**Background**

Contractors and small equipment builders in orchards, nurseries and on building sites carry sprayers, tanks and masts over ground that is too soft or steep for wheeled trolleys. They need an electric rubber-tracked chassis: a radio-controlled carrier with a flat load deck, to which each buyer fits his own equipment. It is a middle-priced product, built to order at about 60 a year.

**Goals**

- Carry 200 kg, with the load's centre up to 300 mm above the deck. The maker may prescribe where that centre lies along the deck.
- Travel at 3 km/h, turn on the spot, and climb, descend and cross slopes of 30 degrees fully laden.
- Run on 48 V with 2.4 kW of total drive power, and drive for three hours on level ground per charge.
- Offer a flat deck area of at least 1,200 x 800 mm, no higher than 470 mm.
- Hold itself on the slope when power or radio signal is lost. A dead machine must be freed by hand for towing.

**Constraints**

- Pass a 1,050 mm gate and fit a 1,650 mm trailer bed.
- Weigh at most 260 kg unladen.
- Keep mean ground pressure under 20 kPa laden, and at least 100 mm of clearance under the body.
- Work outdoors in rain, mud and wet grass; no immersion.
- Emergency stop to ISO 13850, within reach of a person walking behind.
- Battery, drives and tracks must be replaceable with workshop hand tools.
- The maker is a general machinery builder with sheet, tube, welding, machining and painting capacity, and regular suppliers of castings, forgings, mouldings, plating, electronics and standard drive parts.

---

Positions: x runs rearward from the front wall, y sideways from the middle, z up from the ground, all in mm.

## What the 30 degree slope asks

1. **Size the drive for 430 kg.** A rough sum of the pieces comes to nearly 230 kg, which is the stated machine mass, and the payload adds 200. The climb takes 430 x 9.81 x sin 30 = 2.1 kN. Rolling resistance at 0.08 adds 0.3 kN. That is 1.2 kN per track. Turning on the spot at a friction of 0.6 takes 0.6 x 4.2 kN x 0.893 m / (4 x 0.744 m) = 0.76 kN per track, or 0.93 kN with rolling resistance, so the slope governs.

2. **Put the load ahead of the deck's middle.** The tracks touch the ground from x 25 to 918. I estimate the empty machine's centre at x 668, z 221. A 200 kg load at the deck's middle (x 675), 300 above it, would tip the machine back at about 29 degrees. At x 525 it tips at 35, so that is the prescribed load centre. The controller limits acceleration to 0.3 m/s², which costs about 2 degrees.

## Deck, tracks and hull

3. **Deck over the tracks.** A deck between the tracks would sit lower, but only 594 mm lies between their inner edges and the brief wants 800. The deck is therefore 1,350 x 900 with its top at z 412.

4. **Tracks 150 wide, 60 pitch, 46 links, bought.** Laden pressure is 4.2 kN / (2 x 0.15 x 0.893 m²) = 16 kPa. A 120 mm track gives 19.7 kPa, with nothing left for a heavier build.

5. **One closed hull, 485 wide over its walls, of 2.5 mm S235.** Its underside is at 111.5. The floor rises at 45 degrees from x 1,150 to clear a ramp. Two S355 tubes, 50 x 30 x 3, pass through the hull and carry a 40 x 40 x 4 beam inside each track. On a 30 degree descent each idler carries up to 1.2 kN at a steady speed, when only it and the last road wheel bear on the ground. The front tube takes 795/635 = 1.25 times the idler load and yields at about 8 kN on the idler, about seven times that load. The shock from kerbs and the fatigue of the welds have still to be worked out.

## Getting 1.3 kN out of each track

6. **Motors lie fore and aft.** A motor with its brake is 263 long. Two across the hull need 526, before any gearbox, and there are 464 between the drive plates. Lying lengthwise, they leave the middle free for the battery.

7. **Hypoid right-angle reducers, 20:1.** Each 1.2 kW, 1,500 rpm brushless motor gives 7.6 N m. At an efficiency of 0.9 the sprocket gets 138 N m, or 1.31 kN at a pitch radius of 105 mm, against the 1.2 kN needed. A worm set at about 0.75 would give 1.09 kN, too little for the slope at rated power. The reducer is rated at 200 N m, and 400 for a moment; the controller's peak gives 275.

8. **The sprocket shaft has its own bearings.** Hung on the reducer, the sprocket would load its hollow shaft with the track's pull. Two 6206 bearings in a cast housing take it instead. The outer one carries 1.6 times the sprocket load. The 42CrMo4 shaft only passes torque to the reducer, through an 80 mm key.

9. **Eleven teeth.** They move the track 660 mm a turn, so 75 rpm gives 2.97 km/h. The sprocket is 15 mm wear plate on a separate C45 hub, so teeth can be changed without disturbing shaft or seal.

10. **Brakes on the motor tails.** Holding on 30 degrees takes 2.1 kN / 2 x 0.105 m / 20 = 5.5 N m at each motor. The spring-applied brakes give 8. Each has a hand lever for towing.

## Wheels and track tension

11. **Rigid wheels in pairs.** Sprung bogies would ride better, but at 3 km/h they add pivots in mud for little gain. Idlers, road wheels and top rollers share one 130 mm iron casting, 28 per machine, running either side of the guide horns.

12. **Tension by bolt, without a recoil spring.** A 30 mm square bar carries the idler and slides in the beam, 14 forward and 40 back. An M16 bolt pushes it, and an M10 screw in a slot clamps it and limits the travel. A spring would soften a stone's jam but needs length that the first road wheel occupies.

13. **Guards screw into the axle ends.** Six axles per side have M6 threads outside, so the 2 mm guards need no brackets.

## Water, power and stopping

14. **Seal the deck by tape.** The sheet lies on non-setting butyl tape on a frame of 30 x 30 x 1.5 tube. The hatch sits in a drained well. The hull's side flanges turn outward, which keeps the frame screws outside the dry space.

15. **48 V, 40 Ah lithium iron phosphate battery.** Level driving takes 340 N x 0.83 m/s = 280 W, plus about 130 W of losses. 1,920 Wh / 410 W is 4.7 hours.

16. **Stop button on a post behind the deck.** On the rear wall, under the deck's tail, it would be only about 360 above the ground, and a person behind would have to stoop. A 30 x 30 x 1.5 tube, welded to the rear tube of the deck frame, lifts it to 650. It faces up, to be struck with the palm, and its lead runs down inside the tube. A push of 300 N at the button puts about 50 MPa into the tube. The button opens the contactor and lets both brakes close. Release alone restarts nothing. Loss of signal makes the controller do the same.

17. **Cables along the walls.** Saddles hold the motor cables and the battery's plus cable clear of the battery's way out. The leads of the front switch, the gauge and the stop button hang in drip loops.

## Making 60 a year

- Hull, guards, deck sheet: laser-cut, and bent where they are not flat; no press tools to pay for.
- Frame tubes, stop post, beams, cross members: sawn. Frame screw holes are drilled from templates after welding, when distortion is over.
- Wheels: sand-cast and turned. At 1,680 a year one shared pattern pays.
- Bearing housings: sand-cast, both seats bored in one chucking for alignment.
- Shafts, hubs, axles: turned; shaft journals and axle seats ground.
- Sprockets and drive plates: laser blanks, then bored.
- Bought: tracks, motors, reducers, bearings, seals, battery, controller, switchgear.

## Assembly and service

1. Weld hull and track frames, ream axle sleeves, drill, coat.
2. Slide in the idler carriers; fit tension bolts, wheels and axles.
3. Lower in the gearmotors, then push in each shaft with its bearings and housing from outside.
4. Fit hubs and sprockets; lever on the tracks with the idlers back; tension; fit guards.
5. Fit controller, electrics plate, panel parts and battery.
6. Screw down and seal the deck frame; fit the stop button; lay tape, deck sheet and hatch.

The fuse and brake levers are reached through the hatch. The deck sheet comes up nose first and then forward, clear of the stop button. With it off, the battery lifts out between the first two ribs. Once track, sprocket and shaft are off, the gearmotors move forward and follow.

## Check against the brief

| Target | Verdict |
|---|---|
| 200 kg, 30 degrees up, down, across | Climb not shown: thrust is 9% above the need, but at a guessed rolling resistance of 0.08 and an estimated mass. The sum must be redone for the longer tracks; softer ground to be tested. Descent with a full battery not shown either: up to 22 A flows back, and past 54 V the controller stops the tracks and closes the brakes. A braking resistor or a lower charging limit has to be worked out. Tips at 35 degrees backward and about 40 sideways with the load at x 525. Missed in an emergency stop while backing down the slope, which can tip the machine: its front lifts from 1.1 m/s² of braking. On good grip, helped by gear losses and rolling resistance, the brakes reach (2 x 8 N m x 20 / (0.9 x 0.105 m) + 300 N - 2,110 N) / 430 kg = 3.7 m/s², so the last road wheels and the sprockets must move rearward on longer tracks, and the hull's tail with them. How far has to be worked out, and the emergency stop then tested; the change adds turning resistance, and mass that eats into the 9%. Deck strength to be tested. Grip to be tested: the ground must offer a friction above 0.58 |
| 3 km/h, turning on the spot | 2.97 at rated speed, 1% short, so the motors must be cleared for about 1,520 rpm; turning thrust met at a friction of 0.6 |
| 48 V, 2.4 kW | Met; full power for 40 minutes at most, an estimate to be tested |
| Three hours | 4.7 calculated; to be tested |
| Deck 1,200 x 800, under 470 | Height met: 418 over the edge screws. Area large enough only with the hatch counted: 1,307 x 860 between the screw heads, of which 970 x 860 lies behind the hatch. It isn't flat there yet: the hatch lies 2.5 low and its screw heads stand 0.8 proud of the deck, so both must be brought flush |
| Gate 1,050, bed 1,650 | Width met: 928. Length is about 1,470 with the stop button, to be checked again once tracks and hull are longer |
| Mass 260 kg | Estimated near 230; to be weighed |
| 20 kPa, 100 mm clearance | Met: 16, and 111 under the hull; the guards outside the tracks hang lower, to 56 |
| Holding, towing | Brake torque met. Missed when power or signal is lost while backing down the slope fully laden: the brakes close as in an emergency stop and can tip the machine, which the longer tracks must cure too. Reach to the levers to be tried. Towing is missed where equipment covers the hatch: the brakes need a hand release that works from outside the hull, which isn't in the model yet |
| Rain | To be tested |
| ISO 13850 stop within reach | Height met: 650 above the ground, where the standard recommends at least 600. Function missed while backing down the slope, where a stop can tip the machine; to be tested once the tracks are longer |
| Hand-tool service | Possible by the layout, once the buyer's equipment is off the deck; lifting out the gearmotors to be tried |
| Middle price | Not costed |

The deck's tail overhangs the tracks, and about 130 kg on its very rear edge tips the empty machine. I don't accept that: the longer tracks must also keep it level with the full 200 kg set down there.

Trade-offs I accept:

- A load spread evenly over 1,200 mm cannot have its centre at x 525 without overhanging the front.
- An even load centred at x 525 that stays clear of the hatch can be only 330 mm long. Longer equipment must stand on feet over the hatch, or come off to open it. I accept this for the fuse and the electrics only: the brakes must get a release that works from outside the hull.
- Buyers must seal any holes they drill.
- The stop button's post hinders loading from behind.
- Retensioning means taking the guard off to reach the lock nut.

The model that follows still has the shorter tracks, the sunken hatch and brake levers that only work from inside the hull. I won't release it for building until these are changed and the descent with a full battery is solved.

design.py (build123d, millimetres) builds the pieces and their assembly, and ends with product, the parts list, where each made piece names the folder of its shop programs. Its other words: bodies: what moves as one, the first standing still; joins: how the copies of a body hold; joints: a tree, each at 0 in the pose drawn; stops: copies that meet at the end of a range; couples: gears, screws, belts and cables; followers: pushed along until they touch; rolls: how it runs on the floor; cables: drawn only; order: each copy with the way it comes from, and how far; show: about six seconds of the product at work; along: threaded on before the wire is fixed; carries: the load of its use; yearly: how many are made in a year; spec: the ratings, loads, sizes and flows of such a product; drives: what moves each axis; tools: tool points with their payload. Part 1 of 3:

FILE: design.py
"""Electric rubber-tracked chassis: a welded hull between two tracks, two brushless gearmotors, and a flat load deck.

x runs from the front wall to the rear, z = 0 is the ground, and the left side is -y. Hull plates, guards and tracks have
their origin on the ground under the front wall; round pieces stand on their own z axis.
"""

import math
from functools import cache

from build123d import *


SIDES = (-1, 1)
SHEET, PLATE = 2.5, 8
CLEAR = {3: 3.4, 5: 5.5, 6: 6.6, 8: 9}  # clearance holes, ISO 273
COARSE_M6 = 7  # ISO 273 coarse, where the screws meet a welded frame; its holes are drilled from a template after welding
PITCH = {3: 0.5, 5: 0.8, 6: 1, 8: 1.25, 10: 1.5, 12: 1.75, 16: 2}
CAP_HEAD = {5: (8.5, 4), 6: (10, 5), 8: (13, 6), 10: (16, 8)}  # ISO 4762: head, key
HEXAGON = {5: (8, 4.7, 3.5), 8: (13, 6.8, 5.3), 10: (16, 8.4, 6.4), 12: (18, 10.8, 7.5), 16: (24, 8, 10)}  # across flats, nut (M16: the thin one), bolt head
CLINCH = {5: (6.4, 8.7, 2), 6: (8.7, 11, 4)}  # self-clinching nuts: hole, body, height
BLIND_NUT_L, BLIND_NUT_THREAD = 12, 9  # the closed kind, M6
RIVET_NUT_D, RIVET_NUT_L, RIVET_NUT_HEAD, RIVET_NUT_LIP = 9, 14, 13, 1.5  # M6

# Deck
DECK_L, DECK_W, DECK_TOP = 1350, 900, 412
TAPE_T, TAPE_W = 2, 20  # butyl tape, as sold; the deck is rolled down on it along every tube, to the level of the rivet nuts' heads
TUBE, TUBE_WALL, TUBE_R = 30, 1.5, 3
RIM_TOP = DECK_TOP - SHEET - RIVET_NUT_LIP
RIM_Z = RIM_TOP - TUBE / 2
RIM_Y = (DECK_W - TUBE) / 2
END_TUBE_X = (SHEET + TUBE / 2, DECK_L - TUBE / 2)
LONG_TUBE_L, LONG_TUBE_X = END_TUBE_X[1] - END_TUBE_X[0] - TUBE, sum(END_TUBE_X) / 2
SIDE_SCREW_X, END_SCREW_Y = (58, 306, 414, 751, 1181), 247
DECK_SCREWS = [(x, s * RIM_Y) for s in SIDES for x in SIDE_SCREW_X] + [(x, s * END_SCREW_Y) for x in END_TUBE_X for s in SIDES]
HATCH_X, HATCH_OPENING, HATCH_SIZE, HATCH_PITCH, HATCH_T = 211, 295, 292, 244, 2.5
HATCH_WAY, HATCH_CORNER, GASKET_T, GASKET_FREE, SPACER_D = 260, 40, 4, 6, 12  # the way in under the hatch
HATCH_Z = DECK_TOP - SHEET - HATCH_T
LEDGE_Z = HATCH_Z - GASKET_T - SHEET
HATCH_SCREWS = [(HATCH_X + a * HATCH_PITCH / 2, b * HATCH_PITCH / 2) for a in SIDES for b in SIDES]
DRAIN_AT, GASKET_CORNER, SPIGOT = 140, 22, (10, 8, 25)  # two opposite corners of the hatch's well drain through the floor
HOSE, HOSE_OFFSET, HOSE_Z = (13.4, 9.6), 45, (395, 340, 210)  # outside and bore; its top, and the ends of its S bend
LOAD_X = 525  # the payload is centred over the second road wheels, not on the deck, whose tail overhangs the tracks

# Hull
HULL_L, HULL_Y, HULL_TOP, FLOOR = 1250, 240, RIM_TOP - TUBE, 114
NOSE_Y, CHIN_Z, SEAM_X, SEAM_LAP = HULL_Y - SHEET, 211, 269, 21
FRONT_TUBE_X, CROSS_TOP = 79, FLOOR + TUBE
CROSS_X, CROSS_W, CROSS_WALL, CROSS_R, TRAY_BEARER_X = (185, 820), 50, 3, 6, 450
TAIL_X = 1150  # from here the floor rises at 45 degrees: on a ramp of 30 degrees it stays 17 mm off the ground
TAIL_Z = FLOOR - SHEET + HULL_L - TAIL_X
WEEP_D, WEEP_Y, WEEP_OFF = 6, 220, 12  # a drain hole at each end of every bay of the floor
FLANGE, RAIL_Y, RIB_X = 32, 255, (387, 925, HULL_L + TUBE / 2)  # battery and gearmotors lift out between the first two ribs
RIB_L, OUTRIGGER_L = 2 * RAIL_Y - TUBE, RIM_Y - RAIL_Y - TUBE
STIFFENER_L, STIFFENER_X = RIB_L - 20, [RIB_X[0] + k * (RIB_X[1] - RIB_X[0]) / 3 for k in (1, 2)]
BEARER_Y, BEARER_L, BEARER_X = 165, RIB_X[0] - END_TUBE_X[0] - TUBE, (RIB_X[0] + END_TUBE_X[0]) / 2  # either side of the hatch
FRAME_SCREW_X, ACCESS_D, BEAD = [320 + 265 * k for k in range(4)], 13, 7
FRAME_SCREWS = [(x, s * RAIL_Y) for s in SIDES for x in FRAME_SCREW_X]
PANEL_Z, GAUGE_Y, GAUGE_HOLE, ROCKER_Y, ROCKER_HOLE, CHARGE_D, CHARGE_PITCH = 316, 94, (46, 22), -90, (19.2, 13), 20, 40
GAUGE_BEZEL, ROCKER_BEZEL = (49, 25), (21, 15)
REAR_Z, ISOLATOR_Y, AERIAL_Y, PANEL_HOLE, GLAND_Z, GLAND_HOLE = 320, -130, 150, 22.5, 340, 12.5  # rear wall
STOP_AT, STOP_BOX, STOP_HOLES, BRACKET = (DECK_L + TUBE / 2, 563), (68, 55), 84, (104, 68)  # on a post behind the deck; the button's top is at 650
WASHER_FREE, WASHER_T = 1, 0.8  # rubber under the panel parts, free and squeezed

# Running gear
TRACK_Y, TRACK_W, TRACK_PITCH, LINKS = 372, 150, 60, 46
TRACK_T, CARCASS_T, CORD_DEPTH, EDGE_T, EDGE_W = 29, 15, 12, 8, 12
LUG_SLANT, LUG_TOP, LUG_FOOT, LUG_FLANK, LUG_INNER, LUG_OUTER, LUG_RIBS = 0.2, 18, 30, 20, 14, 63, 7
FAN, FAN_PITCH, FAN_ANGLE, EDGE_LINE = (1.6, 1), 6, 10, (1.2, 0.6)  # three grooves down each lug's shoulder, one round each edge: width, depth
HUMP = (44, 27, 22)  # the tread swells over each pocket: length, width, height
HORN_Y, HORN_W, HORN_H, POCKET = 22, 16, 20, (32, 19, 17)  # guide horns and the pockets for the teeth
WHEEL_D, WHEEL_W, WHEEL_Y, WHEEL_HUB_D, DISH_D, DISH = 130, 28, 34, 51, 100, 4
RIM_T, WEB = 4, (5.5, 4)  # the web at the hub and at the rim
AXLE_Z = TRACK_T + WHEEL_D / 2
IDLER_X, ROAD_X, ROLLER_X, ROLLER_Z = 25, [327 + 197 * k for k in range(4)], (339, 659), 241
SPROCKET_X, SPROCKET_Z = 1095, 201
TEETH, SPROCKET_T, TOOTH_H, TOOTH_BASE, TOOTH_TIP, SPROCKET_WINDOW = 11, 15, 14, 26, 15, (32, 132, 16)  # the teeth reach past the cords
SPROCKET_R = round(TEETH * TRACK_PITCH / (2 * math.pi)) - CORD_DEPTH
WHEEL_BEARING = (17, 25, 40, 17.5)  # 3203-2RS: bore, inner ring, outside, width
BEARING_Z, SHOULDER_D, WHEEL_SEAT = 4.5, 34, WHEEL_BEARING[2] - 0.015  # seat N7, for an outer ring that turns
CLIP_40, CLIP_62 = (42.5, 1.75, 1.85), (65, 2, 2.15)  # DIN 472: groove, thickness, groove width
SLEEVE_D, SLEEVE_L = 24, 2 * (WHEEL_Y + BEARING_Z)
WASHER_Y = SLEEVE_L / 2 + WHEEL_BEARING[3]
AXLE_THREAD, AXLE_END, AXLE_SOCKET = 12, 76, (6, 6.1, 9)  # the idler's axle is held by a hexagon key: size, drill, its depth
AXLE_HEAD, GUARD_SEAT_D, GUARD_TAP = (22, 10), 14, 10
BEAM, BEAM_WALL, BEAM_R, BEAM_X = 40, 4, 6, (120, 950)
POST_TOP, POST_WALL, POST_R, PLUG_T = 265, 2, 4, 3
BAR, BAR_EDGE, BAR_GROOVE, BAR_X = 30, 2, (6, 1), (IDLER_X - 20, 255)  # the idler's slide bar, bright square EN 10278
BAR_Y = TRACK_Y - BEAM / 2 + BEAM_WALL + BAR / 2  # its screw draws it against the beam's inner wall
TAKE_UP, STOP_SCREW_X, STOP_SCREW, STOP_WASHER = (-14, 40), 165, (10, 25), (20, 10.5, 2)  # takes up 28 mm of track, and gives 75 mm of slack to fit it
STOP_SLOT = (TAKE_UP[1] - TAKE_UP[0] + STOP_SCREW[0], STOP_SCREW[0] + 1)
BOLT_Z, BOLT_L, LUG_X, BOLT_LUG = 160, 80, CROSS_X[0] + CROSS_W / 2, (16, 30, 62)  # 46 above the beam, so that an open spanner swings
PUSH_X, ARM_FOOT_X, ARM_H, ARM_T = LUG_X - TAKE_UP[1] - 1, (20, 68), 24, 15
LOCK_NUT_X = LUG_X + BOLT_LUG[0]  # the bolt's head lies behind the guard's window; the nut is reached with the guard off
BOLT_OUT = ROLLER_X[0] - BEAM / 2 - (PUSH_X + BOLT_L + HEXAGON[16][2])  # until its head meets the post, 3 mm after it has left the lug

# Guards
GUARD_Y, GUARD_T, GUARD_FOLD, GUARD_BOTTOM, GUARD_TOP = 456, 2, 14, 58, 276
GUARD_NOSE, GUARD_HEEL, GUARD_TAIL = (90, 127, 70), (935, 94, 38), (SPROCKET_X, SPROCKET_Z, GUARD_TOP - SPROCKET_Z)
TOP_FOLD_X, BOTTOM_FOLD_X = (287, 1088), (96, 924)
NOSE_HOLE, TAIL_HOLE, WINDOW_X, WINDOW_W = 50, 35, 268, 56
GUARD_SCREWS = [(x, AXLE_Z) for x in ROAD_X] + [(x, ROLLER_Z) for x in ROLLER_X]  # in the ends of the axles
PATTERN_Z, PATTERN_H = 158, 96
CHEVRON_X, CHEVRON_W = (152, 337, 420, 511, 613, 706, 798), 15
SLIT_X, SLIT_Z, SLIT_PITCH, SLIT_L, SLIT_W, SLIT_ANGLE = 962, 130, 29, 114, 4, 30

# Track drive, from the middle of the hull outward
DRIVE_PLATE_X, DRIVE_PLATE_TOP, DRIVE_PLATE_NECK, WALL_OPENING = (1015, 1215), 370, 70, 128
PILOT_D, BOLT_CIRCLE, BOLTS = 80, 95, 8  # side face of a size 63 reducer
REDUCER_W, REDUCER_R, REDUCER_TOP, INPUT_Z, INPUT_X, INPUT_FLANGE_T, RATIO = 106, 72, 90, 35, -109, 16, 20
REDUCER_Y = HULL_Y - PLATE - REDUCER_W / 2
MOTOR, MOTOR_L, MOTOR_FLANGE_T, MOTOR_PILOT, MOTOR_CIRCLE, MOTOR_SHAFT = 110, 215, 12, 95, 130, (19, 40)  # 110 mm frame
BRAKE_D, BRAKE_L, BRAKE_GLAND, BRAKE_LEVER, LEAD_BOX = 100, 48, (28, 22), 56, (-165, 60, 64, 26)
MOTOR_X, MOTOR_Z = SPROCKET_X + INPUT_X, SPROCKET_Z + INPUT_Z
SHAFT_BEARING = (30, 40.3, 62, 16)  # 6206-2RS: the outer one takes 1.6 times the sprocket's load, and so bears 7 kN there
SHAFT_BALLS = (46, 9.5)  # their circle and size
SHAFT_D, REDUCER_BORE, SHAFT_Y, SHAFT_END, COLLAR_D, BEARING_Y = 30, 28, 125, 434, 35, (245, 320)
KEY, KEY_SEAT, KEY_WAY, KEY_Y = (8, 7, 80), 4, 3.3, (REDUCER_Y, 391)  # DIN 6885: 45 MPa on the flanks at rated torque, 90 at peak
KEY_SEAT_W = KEY[0] - 0.04  # P9: tight, because the drive reverses
HOUSING_FLANGE, HOUSING_SPIGOT, HOUSING_D, HOUSING_END, HOUSING_STEP = (116, 12), 4, (74, 71), 351, (80, 2)
HEAD_HOLE, LEAD_IN = 14, 0.5  # the housing clears the heads of the reducer's own two screws
SEAL, SEAL_Y, SEAL_SLEEVE_L = (35, 52, 7), 338, 13  # DIN 3760 AS; the hub reaches into the housing ahead of it, and keeps the grit off
SEAL_SLEEVE_Y = BEARING_Y[1] + SHAFT_BEARING[3]
HUB_Y, HUB_L, HUB_D, HUB_FLANGE, HUB_CIRCLE, HUB_BOLTS = SEAL_SLEEVE_Y + SEAL_SLEEVE_L, 86, 50, (90, 12), 70, 6
END_WASHER, END_BOLT_L, END_TAP = (40, 10.5, 10), 25, 18  # the washer spans the hub's bore, and stays flat under the bolt's preload

# Battery and electrics
BATTERY, BATTERY_X, TRAY_Y, WING_Y, TRAY_LIP = (450, 200, 175), 655, 112, 150, 22
PAD, STRAP_PAD, STRAP_PAD_Y, SQUEEZED = (70, 190, 3), (70, 50, 8), 70, 5.5
GUIDE, GUIDE_Y = (440, 20), BATTERY[1] / 2 + 2 + SHEET / 2
TRAY_TOP = CROSS_TOP + SHEET
BATTERY_TOP = TRAY_TOP + PAD[2] + BATTERY[2]
POLE_Y, POLE_Z, POLE_H, FUSE, FUSE_H, PAD_X = {"plus": -55, "minus": 0, "charge": 55}, 135, 8, (24, 22, 3), 20, 190
BATTERY_FRONT, HANDLE_X, HANDLE = BATTERY_X - BATTERY[0] / 2, 160, (130, 44, 12)
STRAP_X, STRAP_W, STRAP_SPLAY, STRAP_HOLES = 620, 80, 5, (44, 274)
STRAP_SCREWS = [(STRAP_X + a * STRAP_HOLES[0] / 2, b * STRAP_HOLES[1] / 2) for a in SIDES for b in SIDES]
SHELF_X, SHELF_W, SHELF_T, SHELF_Z = (73, 250), 240, 3, CROSS_TOP + RIVET_NUT_LIP
SHELF_TOP = SHELF_Z + SHELF_T
SHELF_SCREW_X, SHELF_SCREW_Y = (82, CROSS_X[0]), 108
SHELF_SCREWS = [(x, s * SHELF_SCREW_Y) for x in SHELF_SCREW_X for s in SIDES]
CONTROLLER, CONTROLLER_AT, CONTROLLER_HOLES, FOOT_T, SOCKET_H = (130, 190, 50), (215, 265), (100, 176), 5, 14  # x and z on the left nose side
CONTROLLER_PORTS = {"left phases": (40, -52, 24, 34), "right phases": (40, 52, 24, 34), "left Hall": (40, -18, 18, 12), "right Hall": (40, 18, 18, 12),
                    "plus": (-42, -58, 24, 24), "minus": (0, -58, 24, 24), "inhibit": (-48, -22, 10, 16), "logic": (-20, -10, 10, 16),
                    "control": (0, 20, 10, 16), "radio": (0, 58, 10, 16)}
CONTROLLER_STUDS, WELD_STUD = [(CONTROLLER_AT[0] + a * CONTROLLER_HOLES[0] / 2, CONTROLLER_AT[1] + b * CONTROLLER_HOLES[1] / 2) for a in SIDES for b in SIDES], (5, 12, 6.5, 0.8)
CONTACTOR, CONTACTOR_AT, CONTACTOR_HOLES, STUD_X = (54, 66), (129, -60), 68, 14
UNIT_SCREWS = [(CONTACTOR_AT[0], CONTACTOR_AT[1] + s * CONTACTOR_HOLES / 2) for s in SIDES]
TAP_FUSE, TAP_FUSE_AT = (14, 32, 36), [(CONTACTOR_AT[0] + s * 44, CONTACTOR_AT[1] + 22) for s in SIDES]
RECEIVER, RECEIVER_AT = (45, 28, 16), (222, -45)
BOARD, BOARD_CORNER, BOARD_AT, BOARD_HOLES, STANDOFF_D, STANDOFF_L = (120, 100, 1.6), 3, (170, 45), (110, 90), 4.2, 12
BOARD_Z = SHELF_Z + STANDOFF_L
BOARD_SCREWS = [(BOARD_AT[0] + a * BOARD_HOLES[0] / 2, BOARD_AT[1] + b * BOARD_HOLES[1] / 2) for a in SIDES for b in SIDES]
BOARD_PORTS = {"supply": (-36, -40), "coil": (-12, -40), "precharge": (12, -40), "left brake": (36, -40), "on switch": (-50, -14),
               "gauge": (-50, 14), "logic": (-30, 40), "stop": (0, 40), "right brake": (30, 40), "control": (50, 0), "radio": (50, -22)}
PLUG, PIN_PITCH, PIN_Y = (8, 8.5, 17), 3.96, -1.4  # JST VH, two poles, mated
PIN_X = {1: PIN_PITCH / 2, 2: -PIN_PITCH / 2}  # pin 1 carries plus
OWN_PLUG = {"supply": (9.6, 5.4, 20), "radio": (7.4, 5.8, 9.8)}  # Molex Mini-Fit Jr. and JST XH, mated: these two leads fit no other header
OWN_PINS = {"supply": (5.5, 0, 1.1, 1.4), "radio": (2.5, -0.5, 0.64, 1)}  # pitch, offset, pin, hole
OWN_PIN_AT = {port: [(pitch / 2, y), (-pitch / 2, y)] for port, (pitch, y, _, _) in OWN_PINS.items()}  # plus, minus
VH_PORTS = [at for port, at in BOARD_PORTS.items() if port not in OWN_PLUG]
SADDLE_X, SADDLE_Y, SADDLE_Z, SADDLE_WAY = (480, 630, 780, 930), 228, 328, (18, 56)

UP = (Align.CENTER, Align.CENTER, Align.MIN)
DOWN = (Align.CENTER, Align.CENTER, Align.MAX)


# ---------------------------------------------------------------- sketches that several pieces share

def tube_section(width, height, wall, radius, plane):
    with BuildSketch(plane) as section:
        RectangleRounded(width, height, radius)
        RectangleRounded(width - 2 * wall, height - 2 * wall, radius - wall, mode=Mode.SUBTRACT)
    return section.sketch


def bent_section(middle, thickness, plane):
    """Sheet along its middle line, bent to an inner radius of one thickness."""
    with BuildSketch(plane) as section:
        with BuildLine():
            FilletPolyline(*middle, radius=1.5 * thickness)
        trace(line_width=thickness)
    return section.sketch


def half_section(points, rounded=(), radius=0):
    """(radius, z) points to revolve about z; the corners numbered in rounded get the radius."""
    with BuildSketch(Plane.XZ) as section:
        with BuildLine():
            Polyline(*points, close=True)
        make_face()
        if rounded:
            fillet([v for v in section.vertices() if any(math.dist((v.X, v.Y), points[k]) < 1e-6 for k in rounded)], radius)
    return section.sketch


def blind_thread(d, depth):
    """Half section of a tapped hole that goes down from z = 0, drilled three pitches deeper."""
    core, floor = (d - PITCH[d]) / 2, depth + 3 * PITCH[d]
    return [(0, 0), (d / 2, 0), (d / 2, -depth), (core, -depth), (core, -floor), (0, -floor - core * math.tan(math.radians(20)))]


def polar(centre, radius, angle):
    return centre[0] + radius * math.cos(angle), centre[1] + radius * math.sin(angle)


def wraps(circles):
    """For circles (x, z, radius) in anticlockwise order: the angles at which a band round them meets and leaves each."""
    leave = [math.atan2(b[1] - a[1], b[0] - a[0]) - math.acos((a[2] - b[2]) / math.dist(a[:2], b[:2])) for a, b in zip(circles, circles[1:] + circles[:1])]
    return [(leave[k - 1], leave[k - 1] + (leave[k] - leave[k - 1]) % math.tau) for k in range(len(circles))]


def band_outline(circles, grown=0):
    """What a taut band round the circles encloses."""
    arcs = [[polar(c, c[2] + grown, a) for a in (start, (start + end) / 2, end)] for c, (start, end) in zip(circles, wraps(circles))]
    with BuildSketch() as outline:
        with BuildLine():
            for arc, following in zip(arcs, arcs[1:] + arcs[:1]):
                ThreePointArc(*arc)
                Line(arc[2], following[0])
        make_face()
    return outline.sketch


def hatch_way():
    with BuildSketch() as way:
        Rectangle(HATCH_WAY, HATCH_WAY)
        chamfer(way.vertices(), HATCH_CORNER)
        fillet(way.vertices(), 10)
    return way.sketch


def frame_tube(length, plane, holes=(), d=RIVET_NUT_D):
    """30 mm tube about its middle, with holes at (x, y) in its top wall."""
    with BuildPart() as tube:
        extrude(tube_section(TUBE, TUBE, TUBE_WALL, TUBE_R, plane), length / 2, both=True)
        for x, y in holes:
            with Locations((x, y, 0)):
                Cylinder(d / 2, TUBE, align=UP, mode=Mode.SUBTRACT)
    return tube.part


# ---------------------------------------------------------------- deck

def make_deck_sheet():
    with BuildPart() as deck:
        with BuildSketch():
            RectangleRounded(DECK_L, DECK_W, 2, align=(Align.MIN, Align.CENTER))
            with Locations((HATCH_X, 0)):
                RectangleRounded(HATCH_OPENING, HATCH_OPENING, 2, mode=Mode.SUBTRACT)
            with Locations((DECK_L, 0)):
                Rectangle(6, TUBE + 4, mode=Mode.SUBTRACT)  # clears the stop post and its weld
            with Locations(*DECK_SCREWS):
                Circle(COARSE_M6 / 2, mode=Mode.SUBTRACT)
        extrude(amount=SHEET)
    return deck.part


def make_end_tube():
    return frame_tube(DECK_W - 2 * SHEET, Plane.XZ, [(0, s * END_SCREW_Y) for s in SIDES])


def make_side_tube():
    return frame_tube(LONG_TUBE_L, Plane.YZ, [(x - LONG_TUBE_X, 0) for x in SIDE_SCREW_X])


def make_rail():
    """Lies on the hull's flange. Its screws bear on the lower wall and go in through the upper one."""
    holes = [(x - LONG_TUBE_X, 0) for x in FRAME_SCREW_X]
    with BuildPart() as rail:
        add(frame_tube(LONG_TUBE_L, Plane.YZ, holes, ACCESS_D))
        with Locations(*holes):
            Hole(COARSE_M6 / 2)
    return rail.part


def make_rib():
    return frame_tube(RIB_L, Plane.XZ)


def make_deck_stiffener():
    """Stitch-welded under the deck sheet, where no rib may cross the battery's way out. The panels between are 150 wide."""
    return frame_tube(STIFFENER_L, Plane.XZ)


def make_outrigger():
    return frame_tube(OUTRIGGER_L, Plane.XZ)


def make_hatch_bearer():
    """Carries the deck's edge beside the hatch."""
    return frame_tube(BEARER_L, Plane.YZ)


def make_tube_cap():
    with BuildPart() as cap:
        with BuildSketch():
            RectangleRounded(TUBE - 1, TUBE - 1, TUBE_R)
        extrude(amount=SHEET)
    return cap.part


def make_hatch_ledge():
    with BuildPart() as ledge:
        with BuildSketch():
            with Locations((BEARER_X - HATCH_X, 0)):
                RectangleRounded(BEARER_L, 2 * BEARER_Y - TUBE, 4)
            add(hatch_way(), mode=Mode.SUBTRACT)
            with GridLocations(HATCH_PITCH, HATCH_PITCH, 2, 2):
                Circle(CLINCH[6][0] / 2, mode=Mode.SUBTRACT)
            with Locations(*[(s * DRAIN_AT, s * DRAIN_AT) for s in SIDES]):
                Circle(SPIGOT[0] / 2, mode=Mode.SUBTRACT)
        extrude(amount=SHEET)
    return ledge.part


def make_drain_spigot():
    """Welded into the ledge, flush with its top."""
    return ring(*SPIGOT)


def make_drain_hose():
    """Pushed over its spigot and through a tight hole in the floor; it swings aside to miss the front tube."""
    top, high, low = HOSE_Z
    middle = (HOSE_OFFSET / 2, (high + low) / 2)
    with BuildPart() as hose:
        with BuildLine(Plane.XZ) as way:
            Line((0, top), (0, high))
            TangentArc((0, high), middle, tangent=(0, -1))
            TangentArc((HOSE_OFFSET, low), middle, tangent=(0, 1))
            Line((HOSE_OFFSET, low), (HOSE_OFFSET, FLOOR - SHEET))
        with BuildSketch(Plane.XY.offset(top)):
            Circle(HOSE[0] / 2)
            Circle(HOSE[1] / 2, mode=Mode.SUBTRACT)
        sweep(path=way.wire())
    return hose.part


def make_hatch():
    with BuildPart() as hatch:
        with BuildSketch():
            RectangleRounded(HATCH_SIZE, HATCH_SIZE, 2)
            with GridLocations(HATCH_PITCH, HATCH_PITCH, 2, 2):
                Circle(CLEAR[6] / 2, mode=Mode.SUBTRACT)
        extrude(amount=HATCH_T)
    return hatch.part


def make_hatch_gasket():
    """At its free thickness; the hatch squeezes it by a third, down to the spacers that sit in its holes."""
    with BuildPart() as gasket:
        with BuildSketch() as outline:
            Rectangle(HATCH_SIZE, HATCH_SIZE)
            chamfer(outline.vertices(), GASKET_CORNER)
            add(hatch_way(), mode=Mode.SUBTRACT)
            with GridLocations(HATCH_PITCH, HATCH_PITCH, 2, 2):
                Circle(SPACER_D / 2, mode=Mode.SUBTRACT)
        extrude(amount=GASKET_FREE)
    return gasket.part


def make_deck_tape():
    """It seals by sticking to sheet and frame, so it needs no screws on its line: the sheet follows a bowed rail with 0.03 N/mm for each mm,
    and the tape holds 1 N/mm. It never sets, and its shim cord keeps the load from squeezing it out. Outboard of the rails its paper stays on,
    so that the sheet peels off for service. The gap in front of the hatch is the well's overflow, should a drain block."""
    with BuildPart() as tape:
        with BuildSketch():
            with Locations(*[(LONG_TUBE_X, s * y) for s in SIDES for y in (RAIL_Y, RIM_Y)]):
                Rectangle(LONG_TUBE_L + TUBE, TAPE_W)
            with Locations(*[(x, 0) for x in (*END_TUBE_X, *RIB_X[:2])]):
                Rectangle(TAPE_W, 2 * RIM_Y + TAPE_W)
            with Locations((RIB_X[2], 0)):
                Rectangle(TAPE_W, 2 * RAIL_Y)
            with Locations(*[(BEARER_X, s * BEARER_Y) for s in SIDES]):
                Rectangle(BEARER_L + TUBE, TAPE_W)
            with Locations(*DECK_SCREWS):
                Circle(RIVET_NUT_HEAD / 2 + 0.5, mode=Mode.SUBTRACT)
            with Locations((END_TUBE_X[0], 0)):
                Rectangle(TUBE, 2 * BEARER_Y - TUBE, mode=Mode.SUBTRACT)
        extrude(amount=TAPE_T)
    return tape.part


def make_frame_sealant():
    """A bead all round the inside corner between hull and deck frame; rectangular in section"""
    with BuildPart() as bead:
        with BuildSketch(Plane.XY.offset(HULL_TOP)):
            with Locations((HULL_L / 2, 0)):
                Rectangle(HULL_L, 2 * HULL_Y)
                Rectangle(HULL_L - 2 * BEAD, 2 * (HULL_Y - BEAD), mode=Mode.SUBTRACT)
        extrude(amount=BEAD, both=True)
        with Locations(*[(x, 0, HULL_TOP) for x in (END_TUBE_X[0], END_TUBE_X[0] - TUBE, *RIB_X[:2])]):
            Box(TUBE, DECK_W, TUBE, align=UP, mode=Mode.SUBTRACT)
        with Locations(*[(0, s * (HULL_Y - SHEET / 2)) for s in SIDES]):
            add(make_nose_side(), mode=Mode.SUBTRACT)
        add([make_front_plate(), make_belly()], mode=Mode.SUBTRACT)
    return bead.part


# ---------------------------------------------------------------- hull

def make_front_plate():
    """Upright panel with its three openings, then a 45 degree chin down to the front tube."""
    toe, lean = CHIN_Z - CROSS_TOP, SHEET / 2 * math.sqrt(0.5)
    middle = [(SHEET / 2, RIM_TOP), (SHEET / 2, CHIN_Z + 2 * lean - SHEET / 2), (toe + lean, CROSS_TOP + lean)]
    with BuildPart() as plate:
        extrude(bent_section(middle, SHEET, Plane.XZ), NOSE_Y, both=True)
        with BuildSketch(Plane.YZ):
            with Locations((GAUGE_Y, PANEL_Z)):
                Rectangle(*GAUGE_HOLE)
            with Locations((ROCKER_Y, PANEL_Z)):
                Rectangle(*ROCKER_HOLE)
            with Locations((0, PANEL_Z)):
                Circle(CHARGE_D / 2)
                with GridLocations(CHARGE_PITCH, 0, 2, 1):
                    Circle(CLEAR[3] / 2)
        extrude(amount=SHEET, mode=Mode.SUBTRACT)
    return plate.part


def cross_notch():
    with BuildSketch() as notch:
        RectangleRounded(CROSS_W + 0.4, 2 * TUBE, CROSS_R)
    return notch.sketch


def make_nose_side():
    front, rear = FRONT_TUBE_X - TUBE / 2, SEAM_X + SEAM_LAP
    with BuildPart() as side:
        with BuildSketch(Plane.XZ):
            Polygon((0, HULL_TOP), (0, CHIN_Z), (front, CHIN_Z - front), (front, FLOOR), (rear, FLOOR), (rear, HULL_TOP), align=None)
            with Locations((CROSS_X[0], FLOOR)):
                add(cross_notch(), mode=Mode.SUBTRACT)
        extrude(amount=SHEET / 2, both=True)
    return side.part


def side_wall(side):
    y = HULL_Y + SHEET / 2
    middle = [(y, FLOOR - SHEET), (y, HULL_TOP - SHEET / 2), (HULL_Y + FLANGE, HULL_TOP - SHEET / 2)]
    with BuildPart() as wall:
        extrude(bent_section(middle, SHEET, Plane.YZ.offset(SEAM_X)), HULL_L - SEAM_X, dir=(1, 0, 0))
        with BuildSketch(Plane.XZ.offset(-HULL_Y)):
            with Locations((SPROCKET_X, SPROCKET_Z)):
                Circle(WALL_OPENING / 2)
            with Locations((CROSS_X[1], FLOOR)):
                add(cross_notch())
            Polygon((TAIL_X, FLOOR - SHEET), (HULL_L, FLOOR - SHEET), (HULL_L, TAIL_Z), align=None)
        extrude(amount=-SHEET, mode=Mode.SUBTRACT)
        with Locations(*[(x, RAIL_Y, HULL_TOP) for x in FRAME_SCREW_X]):
            Hole(CLINCH[6][0] / 2, SHEET)
        if side < 0:
            mirror(about=Plane.XZ, mode=Mode.REPLACE)
    return wall.part


def make_left_wall():
    return side_wall(-1)


def make_right_wall():
    return side_wall(1)


def weep_holes():
    """Fore and aft of each tube that dams the floor, on opposite sides, and at the foot of the tail."""
    dams = [(FRONT_TUBE_X, TUBE), (CROSS_X[0], CROSS_W), (TRAY_BEARER_X, TUBE), (CROSS_X[1], CROSS_W), (TAIL_X, 0)]
    return [(x + s * (width / 2 + WEEP_OFF), s * WEEP_Y) for x, width in dams for s in SIDES][1:-1]


def make_belly():
    """Floor, sloping tail and rear wall in one, with a flange for the deck frame."""
    z, x, top, knee = FLOOR - SHEET / 2, HULL_L - SHEET / 2, HULL_TOP - SHEET / 2, SHEET / 2 * math.tan(math.radians(22.5))
    middle = [(FRONT_TUBE_X - TUBE / 2, z), (TAIL_X - knee, z), (x, TAIL_Z + knee), (x, top), (HULL_L + TUBE, top)]
    with BuildPart() as belly:
        extrude(bent_section(middle, SHEET, Plane.XZ), HULL_Y, both=True)
        with BuildSketch(Plane.YZ.offset(HULL_L)):
            for place, d in (((ISOLATOR_Y, REAR_Z), PANEL_HOLE), ((AERIAL_Y, REAR_Z), CLEAR[8]), ((0, GLAND_Z), GLAND_HOLE)):
                with Locations(place):
                    Circle(d / 2)
        extrude(amount=-SHEET, mode=Mode.SUBTRACT)
        with BuildSketch(Plane.XY.offset(FLOOR)):
            with Locations(*weep_holes()):
                Circle(WEEP_D / 2)
            with Locations(*[(HATCH_X + s * (DRAIN_AT - HOSE_OFFSET), s * DRAIN_AT) for s in SIDES]):
                Circle(round(HOSE[0]) / 2)
        extrude(amount=-SHEET, mode=Mode.SUBTRACT)
    return belly.part


def stop_seat(height=0):
    """The bracket's face under the middle of the stop box: x runs across the machine, y forward."""
    return Plane((STOP_AT[0], 0, STOP_AT[1]), (0, 1, 0), (0, 0, 1)).offset(height)


def make_stop_bracket():
    """Welded on top of the stop post. The box's gland reaches through it into the tube."""
    with BuildPart() as bracket:
        with BuildSketch(stop_seat()):
            RectangleRounded(*BRACKET, 6)
            Circle(10, mode=Mode.SUBTRACT)
            with GridLocations(STOP_HOLES, 0, 2, 1):
                Circle(CLINCH[5][0] / 2, mode=Mode.SUBTRACT)
        extrude(amount=-SHEET)
    return bracket.part


def make_stop_post():
    """Welded to the back of the rear end tube. Its open foot lets the stop button's lead out, and any water."""
    return frame_tube(STOP_AT[1] - SHEET - HULL_TOP, Plane.XY)


def make_front_tube():
    return frame_tube(2 * NOSE_Y, Plane.XZ, [(SHELF_SCREW_X[0] - FRONT_TUBE_X, s * SHELF_SCREW_Y) for s in SIDES])


def make_tray_bearer():
    return frame_tube(2 * HULL_Y, Plane.XZ)


def make_rear_cross_member():
    """Tow straps and lashings go round the cross members, between hull and track."""
    with BuildPart() as member:
        extrude(tube_section(CROSS_W, TUBE, CROSS_WALL, CROSS_R, Plane.XZ), TRACK_Y + BEAM / 2, both=True)
    return member.part


def make_front_cross_member():
    """Close behind the idlers: it takes 1.25 times an idler's load, and yields when that is 8 kN, seven times what the laden nose weighs on it."""
    with BuildPart() as member:
        add(make_rear_cross_member())
        with Locations(*[(SHELF_SCREW_X[1] - CROSS_X[0], s * SHELF_SCREW_Y, 0) for s in SIDES]):
            Cylinder(RIVET_NUT_D / 2, TUBE, align=UP, mode=Mode.SUBTRACT)
    return member.part


def drive_plate_outline():
    """About the sprocket's axis: it stands on the floor and its sloping tail, and narrows under the flange."""
    front, rear = (x - SPROCKET_X for x in DRIVE_PLATE_X)
    low, high, neck = FLOOR - SPROCKET_Z, DRIVE_PLATE_TOP - SPROCKET_Z, DRIVE_PLATE_NECK / 2
    knee = TAIL_X - SHEET * math.tan(math.radians(22.5)) - SPROCKET_X
    with BuildSketch() as outline:
        Polygon((front, low), (knee, low), (rear, low + rear - knee), (neck, high), (-neck, high), (front, INPUT_Z), align=None)
        fillet(outline.vertices(), 6)
    return outline.sketch


def make_drive_plate():
    with BuildPart() as plate:
        extrude(drive_plate_outline(), PLATE, dir=(0, 0, 1))
        Hole(PILOT_D / 2)
        chamfer(plate.edges(Select.LAST).filter_by(GeomType.CIRCLE), LEAD_IN)
        with PolarLocations(BOLT_CIRCLE / 2, BOLTS, 180 / BOLTS):
            Hole(CLEAR[8] / 2)
    return plate.part


# ---------------------------------------------------------------- track frames and tensioners

def make_track_beam():
    """From its front end along x, with the tube's seam opposite the slot. Turned over, it serves the other side."""
    with BuildPart() as beam:
        extrude(tube_section(BEAM, BEAM, BEAM_WALL, BEAM_R, Plane.YZ), BEAM_X[1] - BEAM_X[0])
        with BuildSketch(Plane.XZ):
            with Locations(*[(x - BEAM_X[0], 0) for x in ROAD_X]):
                Circle(SLEEVE_D / 2)
        extrude(amount=BEAM, both=True, mode=Mode.SUBTRACT)
        with BuildSketch(Plane.XZ):
            with Locations((STOP_SCREW_X + sum(TAKE_UP) / 2 - BEAM_X[0], 0)):
                SlotOverall(*STOP_SLOT)
        extrude(amount=BEAM, mode=Mode.SUBTRACT)
    return beam.part


def make_roller_post():
    with BuildPart() as post:
        extrude(tube_section(BEAM, BEAM, POST_WALL, POST_R, Plane.XY), POST_TOP - FLOOR)
        with Locations(Plane.XZ * Pos(0, ROLLER_Z - FLOOR)):
            Hole(SLEEVE_D / 2)
    return post.part


def make_axle_sleeve():
    """Welded through beam, post or bar and reamed afterwards. Its ends bear on the bearings' inner rings."""
    with BuildPart() as sleeve:
        Cylinder(SLEEVE_D / 2 - 0.05, SLEEVE_L)
        Hole(WHEEL_BEARING[0] / 2)
        chamfer(sleeve.edges().filter_by(GeomType.CIRCLE), 0.5)
    return sleeve.part


def make_slide_bar():
    """About the idler's axis. It enters the smallest bore that EN 10219 allows (30.7): its edges clear the corners, its groove the seam."""
    with BuildPart() as bar:
        with BuildSketch(Plane.YZ.offset(BAR_X[0] - IDLER_X)) as section:
            Rectangle(BAR, BAR)
            chamfer(section.vertices(), BAR_EDGE)
            with Locations((BAR / 2, 0)):
                Rectangle(2 * BAR_GROOVE[1], BAR_GROOVE[0], mode=Mode.SUBTRACT)
        extrude(amount=BAR_X[1] - BAR_X[0])
        with BuildSketch(Plane.XZ):
            Circle(SLEEVE_D / 2)
            with Locations((STOP_SCREW_X - IDLER_X, 0)):
                Circle(STOP_SCREW[0] / 2)
        extrude(amount=BAR, both=True, mode=Mode.SUBTRACT)
    return bar.part


def make_push_arm():
    """Stands on the slide bar and reaches back over beam and cross member to the tension bolt's tip."""
    (toe, heel), middle = (x - PUSH_X for x in ARM_FOOT_X), BOLT_Z - AXLE_Z - BAR / 2
    low, high = middle - ARM_H / 2, middle + ARM_H / 2
    with BuildPart() as arm:
        with BuildSketch(Plane.XZ) as outline:
            Polygon((toe, 0), (heel, 0), (heel, low), (0, low), (0, high), (heel, high), (toe, ARM_T), align=None)
            fillet([v for v in outline.vertices() if v.Y > 0], 3)
        extrude(amount=ARM_T / 2, both=True)
    return arm.part


def make_bolt_lug():
    with BuildPart() as lug:
        Box(*BOLT_LUG, align=(Align.MIN, Align.CENTER, Align.MIN))
        with Locations(Plane.YZ * Pos(0, BOLT_Z - FLOOR)):
            Hole(8)
    return lug.part


def axle_end():
    """(radius, z) of a threaded end, from the bearing seat (g6) outward. The shoulder stops short, so that the nut clamps the rings."""
    seat, thread, shoulder = WHEEL_BEARING[0] / 2 - 0.01, AXLE_THREAD / 2, WASHER_Y - 1
    return [(seat, shoulder - 0.5), (seat - 0.5, shoulder), (thread, shoulder), (thread, AXLE_END - 1), (thread - 1, AXLE_END)]


def make_idler_axle():
    """A nut at each end, and a hexagon socket by which a key holds it."""
    key, drill, depth = AXLE_SOCKET
    with BuildPart() as axle:
        revolve(half_section([(0, 0), (axle_end()[0][0], 0), *axle_end(), (drill / 2, AXLE_END), (drill / 2, AXLE_END - depth),
                              (0, AXLE_END - depth - drill / 2 * math.tan(math.radians(20)))]), Axis.Z)
        with BuildSketch(Plane.XY.offset(AXLE_END)):
            RegularPolygon(key / 2, 6, major_radius=False)
        extrude(amount=-key, mode=Mode.SUBTRACT)
        mirror(about=Plane.XY)
    return axle.part


def axle_head():
    """(radius, z) of what is turned on the wheel axle's head, from the hexagon out to the guard's seat."""
    flats, top, seat, end = AXLE_HEAD[0] / 2, WASHER_Y + AXLE_HEAD[1], GUARD_SEAT_D / 2, GUARD_Y - TRACK_Y
    return [(flats + 2, top - 2), (flats, top), (seat, top), (seat, end - 0.5), (seat - 0.5, end)]


def make_wheel_axle():
    """A bolt from hexagon bar, driven from outside while a spanner holds its nut. Its head bears on the bearing, and so places the guard's seat."""
    end, inner = GUARD_Y - TRACK_Y, [(r, -z) for r, z in axle_end()[::-1]]
    with BuildPart() as axle:
        with BuildSketch(Plane.XY.offset(-AXLE_END)):
            RegularPolygon(AXLE_HEAD[0] / 2, 6, major_radius=False)
        extrude(amount=AXLE_END + end)
        revolve(half_section([(0, -AXLE_END), *inner, (inner[-1][0], WASHER_Y), (axle_head()[0][0], WASHER_Y), *axle_head(), (0, end)]), Axis.Z, mode=Mode.INTERSECT)
        revolve(half_section([(r, end + z) for r, z in blind_thread(6, GUARD_TAP)]), Axis.Z, mode=Mode.SUBTRACT)
    return axle.part


def wheel_dishes():
    """The two cast faces of a wheel as (radius, z), drafted, from the hub to the rim."""
    hub, web = WHEEL_HUB_D / 2, WHEEL_W - DISH
    outer = [(hub - 0.5, WHEEL_W), (hub, web), (DISH_D / 2 - 1, web), (DISH_D / 2, WHEEL_W)]
    inner = [(hub - 1, 0), (hub, web - WEB[0]), (WHEEL_D / 2 - RIM_T - 1, web - WEB[1]), (WHEEL_D / 2 - RIM_T, 0)]
    return outer, inner


def make_wheel():
    """Idlers, road wheels and top rollers are the same casting, used in pairs either side of the guide horns."""
    outer, inner = wheel_dishes()
    r, bore, clip = WHEEL_D / 2, WHEEL_SEAT / 2, BEARING_Z + WHEEL_BEARING[3]
    rim = [(r - 1.5, WHEEL_W), (r, WHEEL_W - 1.5), (r, 1.5), (r - 1.5, 0)]
    seat = [(SHOULDER_D / 2, 0), (SHOULDER_D / 2, BEARING_Z), (bore, BEARING_Z), (bore, clip), (CLIP_40[0] / 2, clip),
            (CLIP_40[0] / 2, clip + CLIP_40[2]), (bore, clip + CLIP_40[2]), (bore, WHEEL_W - 0.6), (bore + 0.6, WHEEL_W)]
    with BuildPart() as wheel:
        revolve(half_section(outer + rim + inner[::-1] + seat, rounded=(1, 2, 9, 10), radius=3), Axis.Z)
    return wheel.part


# ---------------------------------------------------------------- track

TRACK_WHEELS = [(SPROCKET_X, SPROCKET_Z, SPROCKET_R), *[(x, ROLLER_Z, WHEEL_D / 2) for x in ROLLER_X[::-1]],
                (IDLER_X, AXLE_Z, WHEEL_D / 2), (ROAD_X[-1], AXLE_Z, WHEEL_D / 2)]


def track_links():
    """A plane on the running face for each link, x along the track and z outward. A tooth stands at the very rear, between two links."""
    angles, runs = wraps(TRACK_WHEELS), []
    for k, (wheel, (start, end)) in enumerate(zip(TRACK_WHEELS, angles)):
        following = TRACK_WHEELS[(k + 1) % len(TRACK_WHEELS)]
        runs.append((wheel, start, True, (wheel[2] + CORD_DEPTH) * (end - start)))
        runs.append((wheel, end, False, math.dist(polar(wheel, wheel[2], end), polar(following, following[2], end))))
    length, first = sum(run[3] for run in runs), (-angles[0][0] % math.tau) * (SPROCKET_R + CORD_DEPTH)
    planes = []
    for half_link in range(2 * LINKS):
        s = (first + half_link * length / (2 * LINKS)) % length
        for wheel, angle, curved, run in runs:
            if s <= run:
                break
            s -= run
        angle += s / (wheel[2] + CORD_DEPTH) if curved else 0
        along, (x, z) = Vector(-math.sin(angle), 0, math.cos(angle)), polar(wheel, wheel[2], angle)
        planes.append(Plane(Vector(x, 0, z) + along * (0 if curved else s), along, (math.cos(angle), 0, math.sin(angle))))
    return planes[1::2], planes[::2]


def tread_lug():
    """One half of a link's tread: a slanted bar with a wide inner foot, a ribbed top and a sloping, grooved shoulder."""
    root, step = CARCASS_T - 4, (LUG_OUTER - LUG_INNER) / LUG_RIBS
    grooves = [(LUG_INNER + k * step + dy, TRACK_T - dz) for k in range(LUG_RIBS - 1, 0, -1) for dy, dz in ((1.3, 0), (0, 1.6), (-1.3, 0))]
    crest, foot = Vector(LUG_SLANT * LUG_OUTER, LUG_OUTER, TRACK_T), Vector(LUG_SLANT * (TRACK_W / 2 - 1), TRACK_W / 2 - 1, CARCASS_T + 1)
    spread = 2 * (TRACK_T - root) * math.tan(math.radians(LUG_FLANK))
    with BuildPart() as lug:
        for top, length in ((LUG_TOP, TRACK_W / 2), (LUG_FOOT, LUG_INNER + 1.5 * step)):
            with BuildSketch(Plane.XZ):
                with Locations((0, root)):
                    Trapezoid(top + spread, TRACK_T - root, 90 - LUG_FLANK, align=(Align.CENTER, Align.MIN))
            extrude(amount=length * math.hypot(1, LUG_SLANT), dir=Vector(LUG_SLANT, 1, 0).normalized())
        with BuildSketch(Plane.YZ):
            Polygon((LUG_INNER - 5, root), (foot.Y, root), (foot.Y, foot.Z), (crest.Y, crest.Z), *grooves, (LUG_INNER, TRACK_T), align=None)
        extrude(amount=TRACK_PITCH, both=True, mode=Mode.INTERSECT)
        with Locations(Plane((crest + foot) / 2, (1, 0, 0), Vector(1, 0, 0).cross(foot - crest))):
            with Locations(*[Location((k * FAN_PITCH, 0, 0), (0, 0, -k * FAN_ANGLE)) for k in (-1, 0, 1)]):
                Box(FAN[0], (foot - crest).length - 3, 2 * FAN[1], mode=Mode.SUBTRACT)
    return lug.part


def track_link():
    """What stands on the carcass at each pitch: two tread lugs, the low bridge between them, and two guide horns inside."""
    with BuildPart() as link:
        with PolarLocations(0, 2):
            add(tread_lug())
        with Locations((0, 0, CARCASS_T - 3)):
            Box(LUG_TOP + 4, 2 * LUG_INNER, 10, align=UP)
        with BuildSketch(Plane.XY.offset(2)):
            with GridLocations(0, 2 * HORN_Y, 1, 2):
                Rectangle(30, HORN_W + 2)
        extrude(amount=-HORN_H - 2, taper=11)
    return link.part


def tread_hump():
    """The rounded swelling between two links, under which the sprocket's tooth stands."""
    length, width, height = HUMP
    with BuildPart() as hump:
        with Locations((0, 0, CARCASS_T - 5)):
            Box(length, width, height - CARCASS_T + 5, align=UP)
        fillet(hump.edges().filter_by(Axis.Z) + hump.edges().group_by(Axis.Z)[-1], 6)
    return hump.part


@cache
def make_track():
    links, gaps = track_links()
    with BuildPart() as track:
        with BuildSketch(Plane.XZ):
            add(band_outline(TRACK_WHEELS, CARCASS_T))
            add(band_outline(TRACK_WHEELS), mode=Mode.SUBTRACT)
        extrude(amount=TRACK_W / 2, both=True)
        for end in (0, -1):
            rim = track.faces().filter_by(Plane.XZ).sort_by(Axis.Y)[end]
            chamfer(rim.inner_wires()[0].edges(), CARCASS_T - EDGE_T, EDGE_W, reference=rim)
        with BuildSketch(*[Plane.XZ.offset(s * TRACK_W / 2) for s in SIDES]):
            add(band_outline(TRACK_WHEELS, CARCASS_T - (EDGE_T - EDGE_LINE[0]) / 2))
            add(band_outline(TRACK_WHEELS, CARCASS_T - (EDGE_T + EDGE_LINE[0]) / 2), mode=Mode.SUBTRACT)
        extrude(amount=EDGE_LINE[1], both=True, mode=Mode.SUBTRACT)
        with Locations(*links):
            add(track_link())
        with Locations(*gaps):
            add(tread_hump())
            Box(POCKET[0], POCKET[1], 2 * POCKET[2], mode=Mode.SUBTRACT)
        split(bisect_by=Plane.XY)
    return track.part


# ---------------------------------------------------------------- guards

def guard(side):
    """Its back lies in y = 0, and both folds point to the track."""
    t, low, high = GUARD_T, GUARD_BOTTOM + 2 * GUARD_T, GUARD_TOP - 2 * GUARD_T
    half, shoulder = PATTERN_H / 2, (TOP_FOLD_X[0] - 1, high - 1, 1)
    with BuildPart() as plate:
        with BuildSketch(Plane.XZ):
            add(band_outline([GUARD_NOSE, GUARD_HEEL, GUARD_TAIL, shoulder]))
            for (start, end), z, way in ((TOP_FOLD_X, high, 1), (BOTTOM_FOLD_X, low, -1)):
                with Locations(((start + end) / 2, z + way * 5)):
                    Rectangle(end - start, 10, mode=Mode.SUBTRACT)
            with Locations((TOP_FOLD_X[1] + t / 2, high + 2 * t), (BOTTOM_FOLD_X[0] - t / 2, low - 2 * t), (BOTTOM_FOLD_X[1] + t / 2, low - 2 * t)):
                SlotOverall(6 * t, t, rotation=90, mode=Mode.SUBTRACT)  # bend reliefs
            with Locations(GUARD_NOSE[:2]):
                Circle(NOSE_HOLE / 2, mode=Mode.SUBTRACT)
            with Locations(GUARD_TAIL[:2]):
                Circle(TAIL_HOLE / 2, mode=Mode.SUBTRACT)
            with Locations((WINDOW_X, PATTERN_Z)):
                RectangleRounded(WINDOW_W, PATTERN_H, 1, mode=Mode.SUBTRACT)
            with Locations(*[(x, PATTERN_Z) for x in CHEVRON_X]):
                Polygon((0, -half), (CHEVRON_W, -half), (CHEVRON_W + half, 0), (CHEVRON_W, half), (0, half), (half, 0), align=None, mode=Mode.SUBTRACT)
            with Locations(*[(SLIT_X, SLIT_Z + k * SLIT_PITCH) for k in range(4)]):
                SlotOverall(SLIT_L, SLIT_W, rotation=SLIT_ANGLE, mode=Mode.SUBTRACT)
            with Locations(*GUARD_SCREWS):
                Circle(COARSE_M6 / 2, mode=Mode.SUBTRACT)
        extrude(amount=t)
        for (start, end), z, way in ((TOP_FOLD_X, high, 1), (BOTTOM_FOLD_X, low, -1)):
            middle = [(-t / 2, z - way * t), (-t / 2, z + way * 1.5 * t), (GUARD_FOLD - t, z + way * 1.5 * t)]
            extrude(bent_section(middle, t, Plane.YZ.offset(start)), end - start, dir=(1, 0, 0))
        if side > 0:
            mirror(about=Plane.XZ, mode=Mode.REPLACE)
    return plate.part


def make_left_guard():
    return guard(-1)


def make_right_guard():
    return guard(1)


# ---------------------------------------------------------------- track drive

def make_sprocket():
    """Eleven teeth that run between the guide horns and push on the track's cores."""
    root, tip = math.sqrt(SPROCKET_R ** 2 - (TOOTH_BASE / 2) ** 2), SPROCKET_R + TOOTH_H
    with BuildPart() as sprocket:
        with BuildSketch() as outline:
            Circle(SPROCKET_R)
            with PolarLocations(0, TEETH):
                Polygon((0, 0), (root, -TOOTH_BASE / 2), (tip, -TOOTH_TIP / 2), (tip, TOOTH_TIP / 2), (root, TOOTH_BASE / 2), align=None)
            fillet(outline.vertices(), 4)
            with PolarLocations(SPROCKET_WINDOW[1] / 2, HUB_BOLTS, 180 / HUB_BOLTS):
                SlotCenterToCenter(SPROCKET_WINDOW[2], SPROCKET_WINDOW[0], rotation=90, mode=Mode.SUBTRACT)
        extrude(amount=SPROCKET_T)
        Hole(HUB_D / 2)
        with PolarLocations(HUB_CIRCLE / 2, HUB_BOLTS):
            Hole(CLEAR[8] / 2)
    return sprocket.part


def hub_outline():
    """(radius, z) from the outer end inward; the sprocket sits on the pilot, against the flange."""
    r, flange, face = HUB_D / 2 - 0.02, HUB_FLANGE[0] / 2, TRACK_Y - SPROCKET_T / 2 - HUB_Y
    back = face - HUB_FLANGE[1]
    return [(r - 1, HUB_L), (r, HUB_L - 1), (r, face), (flange - 0.5, face), (flange, face - 0.5), (flange, back + 0.5), (flange - 0.5, back),
            (r, back), (r, 0.5), (r - 0.5, 0)]

def make_sprocket_hub():
    bore = SHAFT_D / 2
    with BuildPart() as hub:
        revolve(half_section(hub_outline() + [(bore + 0.5, 0), (bore, 0.5), (bore, HUB_L - 0.5), (bore + 0.5, HUB_L)]), Axis.Z)
        Box(bore + KEY_WAY, KEY[0], HUB_L, align=(Align.MIN, Align.CENTER, Align.MIN), mode=Mode.SUBTRACT)
        with PolarLocations(HUB_CIRCLE / 2, HUB_BOLTS):
            Hole(4)
    return hub.part


def shaft_outline():
    """(radius, z) from the reducer's end outward: g6 in the reducer, k6 in both bearings, a collar between, g6 in the hub."""
    slip, seat, collar, width = SHAFT_D / 2 - 0.015, SHAFT_D / 2 + 0.005, COLLAR_D / 2, SHAFT_BEARING[3]
    first, second, end = (y - SHAFT_Y for y in (*BEARING_Y, SHAFT_END))
    stub = REDUCER_BORE / 2 - 0.015
    return [(stub - 1, 0), (stub, 1), (stub, first - 3), (seat, first), (seat, first + width), (collar, first + width), (collar, second),
            (seat, second), (seat, second + width), (slip, second + width + 1), (slip, end - 1), (slip - 1, end)]


def make_drive_shaft():
    end = SHAFT_END - SHAFT_Y
    with BuildPart() as shaft:
        revolve(half_section([(0, 0), *shaft_outline(), (0, end)]), Axis.Z)
        revolve(half_section([(r, end + z) for r, z in blind_thread(10, END_TAP)]), Axis.Z, mode=Mode.SUBTRACT)
        for y, d in zip(KEY_Y, (REDUCER_BORE, SHAFT_D)):
            with BuildSketch(Plane.YZ.offset(d / 2 - KEY_SEAT)):
                with Locations((0, y - SHAFT_Y)):
                    SlotOverall(KEY[2], KEY_SEAT_W, rotation=90)
            extrude(amount=KEY_SEAT, mode=Mode.SUBTRACT)
    return shaft.part


def housing_tube():
    """The cast outside of the bearing housing as (radius, z), from the spot face to the nose."""
    step = HOUSING_FLANGE[1] + HOUSING_STEP[1]
    return [(HOUSING_STEP[0] / 2, step), (HOUSING_D[0] / 2, step), (HOUSING_D[1] / 2, HOUSING_END - HULL_Y)]


def housing_bore():
    """(radius, z) from the spigot outward: lead-in, circlip groove, both bearing seats in one bore, seal seat."""
    bore, clip, lip = SHAFT_BEARING[2] / 2, BEARING_Y[0] - HULL_Y, SEAL_SLEEVE_Y - HULL_Y
    return [(bore + 1, -HOUSING_SPIGOT), (bore, 1 - HOUSING_SPIGOT), (bore, clip - CLIP_62[2]), (CLIP_62[0] / 2, clip - CLIP_62[2]), (CLIP_62[0] / 2, clip),
            (bore, clip), (bore, lip), (SEAL[1] / 2, lip), (SEAL[1] / 2, HOUSING_END - HULL_Y - 0.5), (SEAL[1] / 2 + 0.5, HOUSING_END - HULL_Y)]


def make_bearing_housing():
    """z = 0 is the face that lies on the drive plate."""
    pilot, flange, t = PILOT_D / 2 - 0.025, HOUSING_FLANGE[0] / 2, HOUSING_FLANGE[1]
    outside = [(pilot - 0.5, -HOUSING_SPIGOT), (pilot, 0.5 - HOUSING_SPIGOT), (pilot, 0), (flange - 0.5, 0), (flange, 0.5), (flange, t), (HOUSING_STEP[0] / 2, t)]
    with BuildPart() as housing:
        revolve(half_section(outside + housing_tube() + housing_bore()[::-1], rounded=(8,), radius=2.5), Axis.Z)
        for places, d in ((housing_holes(), CLEAR[8]), (holding_holes(), HEAD_HOLE)):
            with Locations(*places):
                Hole(d / 2)
    return housing.part


def ring(outside, bore, height, edge=0):
    with BuildPart() as part:
        Cylinder(outside / 2, height, align=UP)
        Hole(bore / 2)
        if edge:
            chamfer(part.edges().filter_by(GeomType.CIRCLE), edge)
    return part.part


def make_seal_sleeve():
    return ring(SEAL[0], SHAFT_D, SEAL_SLEEVE_L, 0.5)


def make_end_washer():
    return ring(*END_WASHER)


def make_key():
    """DIN 6885 A, from the floor of its seat along x."""
    with BuildPart() as key:
        with BuildSketch(Plane.YZ):
            SlotOverall(KEY[2], KEY[0], rotation=90)
        extrude(amount=KEY[1])
    return key.part


def hub_holes():
    return [polar((0, 0), HUB_CIRCLE / 2, math.tau * k / HUB_BOLTS) for k in range(HUB_BOLTS)]


def motor_holes():
    return [polar((0, 0), MOTOR_CIRCLE / 2, math.radians(45 + 90 * k)) for k in range(4)]


def reducer_holes():
    return [polar((0, 0), BOLT_CIRCLE / 2, math.tau * (k + 0.5) / BOLTS) for k in range(BOLTS)]


def holding_holes():
    """Two opposite ones fix the reducer to the drive plate on their own, before and after the housing is on."""
    return reducer_holes()[::BOLTS // 2]


def housing_holes():
    return [hole for hole in reducer_holes() if hole not in holding_holes()]


def make_reducer_case():
    """About its output axis (y), with the input flange toward -x."""
    flange = Plane.YZ.offset(INPUT_X).shift_origin((INPUT_X, 0, INPUT_Z))
    with BuildPart() as case:
        with BuildSketch(Plane.XZ):
            with Locations((0, (REDUCER_TOP - REDUCER_R) / 2)):
                RectangleRounded(2 * REDUCER_R, REDUCER_R + REDUCER_TOP, 18)
        extrude(amount=REDUCER_W / 2 - 8, both=True)
        for d, width in ((BOLT_CIRCLE + 20, REDUCER_W), (PILOT_D - 0.04, REDUCER_W + 6)):
            Cylinder(d / 2, width, rotation=(90, 0, 0))
        chamfer([edge for k in (0, -1) for edge in case.edges().group_by(Axis.Y)[k]], LEAD_IN)
        with BuildSketch(flange):
            RectangleRounded(MOTOR, MOTOR, 8)
        extrude(amount=INPUT_FLANGE_T)
        with Locations(flange):
            Cylinder(40, -INPUT_X - REDUCER_R + 10, align=UP)
            Cylinder(MOTOR_PILOT / 2, 4, align=UP, mode=Mode.SUBTRACT)
            Cylinder(17.55, -INPUT_X - 30, align=UP, mode=Mode.SUBTRACT)
            with Locations((0, 0, 30)):
                Cylinder(26.05, 12, mode=Mode.SUBTRACT)
            with Locations(*motor_holes()):
                Cylinder(4, INPUT_FLANGE_T, align=UP, mode=Mode.SUBTRACT)
        Cylinder(64, 66, rotation=(90, 0, 0), mode=Mode.SUBTRACT)
        Cylinder(22.55, 2 * REDUCER_W, rotation=(90, 0, 0), mode=Mode.SUBTRACT)
        for side in SIDES:
            with Locations(*[along_y(x, side * REDUCER_W / 2, z, side) for x, z in reducer_holes()]):
                Cylinder(4, 17, align=DOWN, mode=Mode.SUBTRACT)
    return case.part


def make_reducer_output():
    """Hollow shaft and crown wheel, without teeth"""
    with BuildPart() as output:
        Cylinder(22.5, REDUCER_W + 6, rotation=(90, 0, 0))
        Cylinder(26, 65.9, rotation=(90, 0, 0))
        with Locations((0, 22, 0)):
            Cylinder(60, 16, rotation=(90, 0, 0))
        Cylinder(REDUCER_BORE / 2, 2 * REDUCER_W, rotation=(90, 0, 0), mode=Mode.SUBTRACT)
        Box(REDUCER_BORE / 2 + KEY_WAY, 2 * REDUCER_W, KEY[0], align=(Align.MIN, Align.CENTER, Align.CENTER), mode=Mode.SUBTRACT)
    return output.part
